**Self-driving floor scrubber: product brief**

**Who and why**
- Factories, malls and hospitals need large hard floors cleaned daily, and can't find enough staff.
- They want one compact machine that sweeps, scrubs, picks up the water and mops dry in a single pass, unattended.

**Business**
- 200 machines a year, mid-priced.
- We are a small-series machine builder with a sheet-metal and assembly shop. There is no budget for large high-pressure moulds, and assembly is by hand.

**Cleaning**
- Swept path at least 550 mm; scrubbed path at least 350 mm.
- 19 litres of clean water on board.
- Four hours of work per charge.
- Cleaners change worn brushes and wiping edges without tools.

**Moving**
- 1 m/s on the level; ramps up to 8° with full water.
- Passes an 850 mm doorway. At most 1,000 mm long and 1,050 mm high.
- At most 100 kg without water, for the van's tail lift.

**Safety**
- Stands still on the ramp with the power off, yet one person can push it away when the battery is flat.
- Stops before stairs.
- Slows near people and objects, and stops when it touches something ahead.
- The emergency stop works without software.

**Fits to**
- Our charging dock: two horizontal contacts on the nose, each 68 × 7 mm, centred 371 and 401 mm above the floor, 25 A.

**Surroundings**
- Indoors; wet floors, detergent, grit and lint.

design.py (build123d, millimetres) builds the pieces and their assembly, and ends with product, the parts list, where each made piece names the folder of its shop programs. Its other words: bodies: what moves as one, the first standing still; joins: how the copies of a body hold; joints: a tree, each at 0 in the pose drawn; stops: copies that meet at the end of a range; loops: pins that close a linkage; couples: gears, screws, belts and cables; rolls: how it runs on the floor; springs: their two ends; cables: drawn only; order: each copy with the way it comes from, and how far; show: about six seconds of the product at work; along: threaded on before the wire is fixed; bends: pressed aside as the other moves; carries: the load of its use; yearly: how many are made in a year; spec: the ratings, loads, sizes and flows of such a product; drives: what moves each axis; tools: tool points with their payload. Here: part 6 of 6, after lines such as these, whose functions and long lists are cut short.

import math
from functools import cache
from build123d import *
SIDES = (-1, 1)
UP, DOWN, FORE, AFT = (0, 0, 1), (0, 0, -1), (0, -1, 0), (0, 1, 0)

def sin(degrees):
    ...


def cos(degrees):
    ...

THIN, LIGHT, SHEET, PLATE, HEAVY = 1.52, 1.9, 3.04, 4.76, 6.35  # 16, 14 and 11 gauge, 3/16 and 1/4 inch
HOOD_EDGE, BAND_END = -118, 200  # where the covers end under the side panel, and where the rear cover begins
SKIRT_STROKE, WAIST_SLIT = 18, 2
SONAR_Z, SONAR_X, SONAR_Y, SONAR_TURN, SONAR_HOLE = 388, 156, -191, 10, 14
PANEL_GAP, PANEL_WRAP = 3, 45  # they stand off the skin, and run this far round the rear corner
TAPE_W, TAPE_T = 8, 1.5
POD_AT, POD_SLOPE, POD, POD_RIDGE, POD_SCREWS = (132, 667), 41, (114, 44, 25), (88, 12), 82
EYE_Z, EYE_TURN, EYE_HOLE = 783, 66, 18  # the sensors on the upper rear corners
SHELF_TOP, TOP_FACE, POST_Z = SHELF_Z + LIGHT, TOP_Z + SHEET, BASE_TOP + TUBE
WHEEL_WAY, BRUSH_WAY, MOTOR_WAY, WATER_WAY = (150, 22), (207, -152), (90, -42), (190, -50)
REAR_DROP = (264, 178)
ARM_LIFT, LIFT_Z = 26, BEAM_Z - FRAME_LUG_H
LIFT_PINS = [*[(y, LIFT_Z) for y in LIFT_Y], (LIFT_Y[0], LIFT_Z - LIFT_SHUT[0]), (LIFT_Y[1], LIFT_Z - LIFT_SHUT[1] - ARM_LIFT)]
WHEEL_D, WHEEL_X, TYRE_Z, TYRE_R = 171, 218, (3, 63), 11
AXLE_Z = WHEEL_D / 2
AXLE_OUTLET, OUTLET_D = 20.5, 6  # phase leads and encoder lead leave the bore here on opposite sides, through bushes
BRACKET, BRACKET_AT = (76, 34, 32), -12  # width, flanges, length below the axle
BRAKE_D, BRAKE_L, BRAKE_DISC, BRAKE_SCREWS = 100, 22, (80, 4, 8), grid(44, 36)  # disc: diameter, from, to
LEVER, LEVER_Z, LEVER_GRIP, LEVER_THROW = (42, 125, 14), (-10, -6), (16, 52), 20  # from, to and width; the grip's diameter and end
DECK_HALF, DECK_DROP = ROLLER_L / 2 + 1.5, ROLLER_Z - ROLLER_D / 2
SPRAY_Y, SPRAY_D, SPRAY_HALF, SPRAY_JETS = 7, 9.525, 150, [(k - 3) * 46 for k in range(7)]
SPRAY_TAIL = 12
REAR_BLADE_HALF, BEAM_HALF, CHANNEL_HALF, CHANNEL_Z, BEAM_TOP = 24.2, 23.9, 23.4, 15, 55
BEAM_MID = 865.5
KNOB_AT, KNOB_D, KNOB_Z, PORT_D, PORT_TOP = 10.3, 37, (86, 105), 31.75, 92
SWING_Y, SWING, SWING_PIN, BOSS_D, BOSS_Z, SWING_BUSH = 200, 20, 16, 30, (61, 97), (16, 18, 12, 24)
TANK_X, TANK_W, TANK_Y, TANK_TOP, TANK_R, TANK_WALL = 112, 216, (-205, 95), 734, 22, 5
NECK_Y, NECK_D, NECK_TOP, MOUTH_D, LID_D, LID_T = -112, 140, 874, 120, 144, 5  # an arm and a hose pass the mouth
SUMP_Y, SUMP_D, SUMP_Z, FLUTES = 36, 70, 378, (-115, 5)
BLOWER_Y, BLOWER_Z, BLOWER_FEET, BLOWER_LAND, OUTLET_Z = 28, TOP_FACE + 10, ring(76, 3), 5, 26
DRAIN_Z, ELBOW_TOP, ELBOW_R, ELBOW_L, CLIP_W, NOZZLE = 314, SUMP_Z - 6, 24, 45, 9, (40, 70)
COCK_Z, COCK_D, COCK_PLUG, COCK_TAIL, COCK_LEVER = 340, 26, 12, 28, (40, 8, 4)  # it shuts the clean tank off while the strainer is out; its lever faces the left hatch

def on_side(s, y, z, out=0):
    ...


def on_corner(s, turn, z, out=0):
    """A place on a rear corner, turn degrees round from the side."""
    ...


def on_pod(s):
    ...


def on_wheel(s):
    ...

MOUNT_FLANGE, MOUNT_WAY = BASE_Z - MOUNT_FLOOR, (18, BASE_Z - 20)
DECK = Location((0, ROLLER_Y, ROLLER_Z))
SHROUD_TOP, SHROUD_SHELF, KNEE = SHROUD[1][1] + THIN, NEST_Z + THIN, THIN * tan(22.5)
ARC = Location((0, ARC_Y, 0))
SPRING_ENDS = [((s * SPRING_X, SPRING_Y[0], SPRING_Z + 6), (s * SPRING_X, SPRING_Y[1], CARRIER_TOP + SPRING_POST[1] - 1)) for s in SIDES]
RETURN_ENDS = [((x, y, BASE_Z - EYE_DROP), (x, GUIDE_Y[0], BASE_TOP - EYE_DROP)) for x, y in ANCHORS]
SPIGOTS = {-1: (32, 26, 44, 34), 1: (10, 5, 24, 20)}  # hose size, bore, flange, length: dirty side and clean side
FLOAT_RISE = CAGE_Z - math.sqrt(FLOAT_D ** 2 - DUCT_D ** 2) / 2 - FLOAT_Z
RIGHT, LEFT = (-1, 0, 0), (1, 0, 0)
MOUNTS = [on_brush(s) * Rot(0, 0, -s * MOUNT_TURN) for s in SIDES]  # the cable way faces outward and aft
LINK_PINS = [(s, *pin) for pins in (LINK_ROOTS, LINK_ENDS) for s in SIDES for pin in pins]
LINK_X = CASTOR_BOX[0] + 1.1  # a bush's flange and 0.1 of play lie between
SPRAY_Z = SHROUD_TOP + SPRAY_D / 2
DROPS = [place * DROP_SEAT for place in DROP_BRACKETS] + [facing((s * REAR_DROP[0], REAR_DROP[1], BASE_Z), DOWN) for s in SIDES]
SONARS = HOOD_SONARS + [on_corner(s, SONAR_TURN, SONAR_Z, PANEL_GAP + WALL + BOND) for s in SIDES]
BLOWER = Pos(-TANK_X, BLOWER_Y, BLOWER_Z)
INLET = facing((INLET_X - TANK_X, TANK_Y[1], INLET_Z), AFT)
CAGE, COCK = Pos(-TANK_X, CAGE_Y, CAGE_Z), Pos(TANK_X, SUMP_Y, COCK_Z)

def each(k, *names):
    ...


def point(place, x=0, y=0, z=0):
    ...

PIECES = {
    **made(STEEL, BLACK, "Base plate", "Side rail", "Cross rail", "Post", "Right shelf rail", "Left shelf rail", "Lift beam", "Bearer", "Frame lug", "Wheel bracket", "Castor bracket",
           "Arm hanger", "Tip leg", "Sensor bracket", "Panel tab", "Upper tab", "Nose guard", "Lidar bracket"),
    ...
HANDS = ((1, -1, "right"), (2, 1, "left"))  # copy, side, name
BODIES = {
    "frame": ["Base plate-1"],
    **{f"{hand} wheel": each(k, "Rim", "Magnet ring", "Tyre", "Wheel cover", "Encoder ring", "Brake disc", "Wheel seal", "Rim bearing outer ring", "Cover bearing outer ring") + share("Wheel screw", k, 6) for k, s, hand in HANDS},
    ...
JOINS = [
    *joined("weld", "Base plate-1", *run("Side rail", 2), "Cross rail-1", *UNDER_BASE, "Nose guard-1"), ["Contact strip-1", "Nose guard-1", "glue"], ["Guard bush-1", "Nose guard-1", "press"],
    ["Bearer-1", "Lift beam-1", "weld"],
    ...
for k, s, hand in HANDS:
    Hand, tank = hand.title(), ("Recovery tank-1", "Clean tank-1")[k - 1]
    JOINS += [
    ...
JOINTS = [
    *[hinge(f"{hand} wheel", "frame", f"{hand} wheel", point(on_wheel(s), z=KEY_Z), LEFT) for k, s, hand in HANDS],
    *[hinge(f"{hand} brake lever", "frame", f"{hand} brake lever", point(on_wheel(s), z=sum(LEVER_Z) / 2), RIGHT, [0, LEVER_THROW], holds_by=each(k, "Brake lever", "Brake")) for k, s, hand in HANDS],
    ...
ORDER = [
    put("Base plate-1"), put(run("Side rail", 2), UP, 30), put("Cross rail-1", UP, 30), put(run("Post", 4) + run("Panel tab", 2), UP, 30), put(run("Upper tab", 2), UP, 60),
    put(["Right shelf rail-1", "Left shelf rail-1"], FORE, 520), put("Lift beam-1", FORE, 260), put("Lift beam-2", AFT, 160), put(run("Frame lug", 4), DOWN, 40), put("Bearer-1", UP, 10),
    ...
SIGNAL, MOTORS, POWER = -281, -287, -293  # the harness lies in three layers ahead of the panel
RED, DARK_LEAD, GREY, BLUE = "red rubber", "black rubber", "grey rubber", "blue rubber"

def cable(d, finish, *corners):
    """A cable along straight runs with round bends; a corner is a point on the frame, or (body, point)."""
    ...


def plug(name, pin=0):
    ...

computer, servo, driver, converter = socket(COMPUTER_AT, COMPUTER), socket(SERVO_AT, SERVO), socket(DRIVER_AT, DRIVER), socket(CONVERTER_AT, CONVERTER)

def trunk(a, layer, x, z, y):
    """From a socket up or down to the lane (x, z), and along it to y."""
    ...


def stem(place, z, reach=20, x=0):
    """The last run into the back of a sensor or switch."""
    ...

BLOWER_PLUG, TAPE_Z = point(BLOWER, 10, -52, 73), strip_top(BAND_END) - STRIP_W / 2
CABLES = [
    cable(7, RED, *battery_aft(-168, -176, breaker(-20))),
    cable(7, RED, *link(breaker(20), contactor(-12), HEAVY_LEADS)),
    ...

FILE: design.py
for k, s, hand in HANDS:
    axle_x, brush_x, rear = s * WHEEL_WAY[0], s * BRUSH_WAY[0], on_corner(s, EYE_TURN, EYE_Z)
    (front, side, corner), (inner_drop, outer_drop, rear_drop) = SONARS[k - 1::2], DROPS[k - 1::2]
    coil_x = s * (WHEEL_X + BRACKET_AT / 2)
    CABLES += [
        cable(7, DARK_LEAD, *trunk(servo(15 * s + 30), POWER, axle_x, 362, WHEEL_WAY[1] - 3), (axle_x, WHEEL_WAY[1] - 3, 170), (axle_x, 58, AXLE_Z), (axle_x, 0, AXLE_Z), point(on_wheel(s), z=12)),
        *[cable(2, colour, *[point(on_wheel(s), x, y, z) for x, z in ((start, 12), (start, AXLE_OUTLET + up), (37, AXLE_OUTLET + up))])
          for colour, start, y, up in ((RED, 0.6, -1.05, -0.6), (BLUE, 0.6, 1.05, -0.6), (DARK_LEAD, -1.2, 0, 1.2))],
        cable(1.5, GREY, *[point(on_wheel(s), x, y, z) for x, y, z in ((-1, 1.3, 12), (-1, 1.3, AXLE_OUTLET), (-21, 1.3, AXLE_OUTLET), (-21, 17.7, AXLE_OUTLET + 1), (-17.7, 17.7, 57))]),
        cable(4, DARK_LEAD, *trunk(plug(f"{hand} brake"), MOTORS, axle_x, 354, WHEEL_WAY[1] + 4), (axle_x, WHEEL_WAY[1] + 4, 175), (axle_x, 62, 148), (coil_x, 62, 148),
              (coil_x, BRAKE_D / 2 * cos(45), AXLE_Z + BRAKE_D / 2 * sin(45))),
        cable(4, DARK_LEAD, *trunk(plug(f"{hand} brush"), MOTORS, brush_x + 2 * s, 376, BRUSH_WAY[1] - 2), (brush_x + 2 * s, BRUSH_WAY[1] - 2, MOUNT_WAY[1]), (s * 262, -175, MOUNT_WAY[1]),
              *[point(MOUNTS[k - 1], x, 0, MOUNT_WAY[1]) for x in (-60, -14)]),
        cable(3, GREY, *trunk(plug(f"{hand} sensors"), SIGNAL, brush_x - 3 * s, 390, BRUSH_WAY[1] - 4), (brush_x - 3 * s, BRUSH_WAY[1] - 4, 191), (s * 182, BRUSH_WAY[1] - 4, 191),
              (s * 182, -235, 191), *stem(outer_drop, -14, x=2 * s)),
        cable(3, GREY, *stem(outer_drop, -14, x=-2 * s)[::-1], *stem(inner_drop, -14)),
        cable(3, GREY, *stem(corner, -10, 26)[::-1], (s * REAR_DROP[0], REAR_DROP[1] + 6, 330), *stem(rear_drop, -14)),
        cable(3, GREY, *trunk(plug(f"{hand} sensors"), POWER, s * SONAR_X, 412, -312), *stem(front, -10, 14, -2 * s)),
        cable(3, GREY, *stem(front, -10, x=2 * s)[::-1], (s * 240, -275, SONAR_Z), *stem(side, -10, x=-2 * s)),
        cable(3, GREY, *stem(side, -10, x=2 * s)[::-1], (s * 261, -170, 370), (s * 261, 190, 370), *stem(corner, -10, 16, -2 * s)),
        cable(3, GREY, *stem(corner, -10, x=2 * s)[::-1], (s * 230, 240, 420), (s * 168, 205, 700), (s * 168, 205, EYE_Z), *stem(rear, -14)),
        cable(4, BLUE, *trunk(computer(30 * s - 30), SIGNAL, s * 258, POD_AT[1], POD_AT[0]), point(on_pod(s), z=6)),
        cable(3, GREY, *trunk(plug("lamps"), MOTORS + 3 * s, s * 232, TAPE_Z, BAND_END + 4), point(on_side(s, BAND_END + 4, TAPE_Z, PANEL_GAP - TAPE_T))),
    ]

# Water runs from the clean tank through cock, strainer, pump and valve to the jets; the blower draws it back from the squeegee through the suction hose
FLOWS = [
    {"of": "water", "bar": 0.05, "in": [TANK_X, NECK_Y, TANK_TOP], "out": point(COCK, z=2 - COCK_TAIL), "open": {"cock": 0}, "shut": {"cock": 90}, "bore": 4},
    {"of": "water", "bar": 1, "in": point(DECK, SPRAY_HALF + SPRAY_TAIL - 2, SPRAY_Y, SPRAY_Z), "out": point(DECK, 0, SPRAY_Y, SHROUD_TOP - THIN / 2), "bore": 1.2},
    {"of": "water", "bar": 0.05, "in": [-TANK_X, NECK_Y, TANK_TOP], "out": [-TANK_X, SUMP_Y + ELBOW_L - 2, DRAIN_Z], "bore": 25},
    {"of": "air", "bar": 0.12, "in": point(ARC, 0, BEAM_MID, CHANNEL_Z), "out": point(ARC, 0, BEAM_MID, PORT_TOP - 2), "bore": 25},
    {"of": "air", "bar": 0.12, "in": point(INLET, z=SPIGOTS[-1][3] - 2), "out": point(BLOWER, z=-BLOWER_LAND), "open": {"float": 0}, "shut": {"float": FLOAT_RISE}},
]

product = {
    "name": "Autonomous floor scrubber",
    "yearly": 200,
    "pieces": PIECES,
    "bodies": BODIES,
    "joins": JOINS,
    "joints": JOINTS,
    "stops": [*[{"joint": "swing", "at": s * SWING, "between": ["Swing stop-1", "Lift arm-1"]} for s in SIDES],
              {"joint": "tray", "at": 0, "between": ["Tray front-1", "Idler plate-1"]},
              *[{"joint": "bumper", "at": at, "between": ["Front guide pin-1", "Base plate-1"]} for at in (0, SKIRT_STROKE)],
              *[{"joint": f"{hand} brake lever", "at": at, "between": each(k, "Brake lever", "Brake")} for k, s, hand in HANDS for at in (0, LEVER_THROW)],
              *[{"joint": "cock", "at": at, "between": ["Cock lever-1", "Cock-1"]} for at in (0, 90)],
              {"joint": "float", "at": 0, "between": ["Float ball-1", "Cage plug-1"]},
              {"joint": "float", "at": FLOAT_RISE, "between": ["Float ball-1", "Float cage-1"]}],
    "bends": [["Contact strip-1", "Skirt-1"]],
    "loops": [*[{"between": [f"link {k}", "deck"], "at": [s * LINK_X, y, z], "axis": list(LEFT)} for k, (s, y, z) in enumerate(LINK_PINS[5:], 2)],
              {"between": ["deck rod", "deck"], "at": [0, *LIFT_PINS[2]], "axis": list(LEFT)},
              {"between": ["squeegee rod", "arm"], "at": [0, *LIFT_PINS[3]], "axis": list(LEFT)}],
    "couples": [{"follows": "roller rotor", "drive": "roller", "between": ["Small pulley-1", "Large pulley-1"], "belt": "Belt-1"}],
    "springs": [{"copy": f"Centring spring-{k}", "from": ["arm", list(a)], "to": ["squeegee", list(b)]} for k, (a, b) in enumerate(SPRING_ENDS, 1)]
    + [{"copy": f"Return spring-{k}", "from": ["frame", list(a)], "to": ["bumper", list(b)]} for k, (a, b) in enumerate(RETURN_ENDS, 1)],
    "rolls": {"along": list(FORE), "wheels": [["right wheel", "Tyre-1"], ["left wheel", "Tyre-2"], ["castor wheel", "Castor wheel-1"]]},
    "drives": [*[{"joint": f"{hand} wheel", "by": each(k, "Stator", "Magnet ring"), "rated": 8, "peak": 16, "speed": 670, "brake": True} for k, s, hand in HANDS],
               *[{"joint": f"{hand} brush", "by": each(k, "Brush motor", "Brush motor shaft"), "rated": 1.5, "peak": 3, "speed": 660} for k, s, hand in HANDS],
               {"joint": "roller", "by": ["Roller motor-1", "Roller motor shaft-1"], "rated": 1.3, "peak": 2.6, "speed": 6000},
               *[{"joint": joint, "by": each(1, name, f"{name} rod"), "rated": 750, "peak": 900, "speed": 10} for joint, name in (("deck lift", "Actuator"), ("squeegee lift", "Squeegee actuator"))]],
    "tools": [{"on": "Clean tank-1", "at": [TANK_X, sum(TANK_Y) / 2, (SHELF_TOP + TANK_TOP) / 2], "payload_kg": 19}],  # the water
    "carries": [{"on": [tank], "newtons": 185} for tank in ("Recovery tank-1", "Clean tank-1")],  # each holds up to 19 litres
    "cables": CABLES,
    "order": ORDER,
    "show": [{"move": {"squeegee lift": ARM_LIFT, "right brush": 360, "left brush": 360}, "seconds": 1},
             {"move": {"squeegee lift": 0, "deck lift": DECK_DROP, "right brush": 720, "left brush": 720, "roller": 720}, "seconds": 1.2},
             {"move": {"roll": 600, "right brush": 2160, "left brush": 2160, "roller": 3600, "swing": 12}, "seconds": 2.6, "steady": True},
             {"move": {"roll": 750, "deck lift": 0, "swing": 0, "right brush": 2520, "left brush": 2520, "roller": 3960}, "seconds": 1.2}],
    "spec": {"grams": 78000, "volts": 25.6, "run_hours": 4, "flows": FLOWS},
}
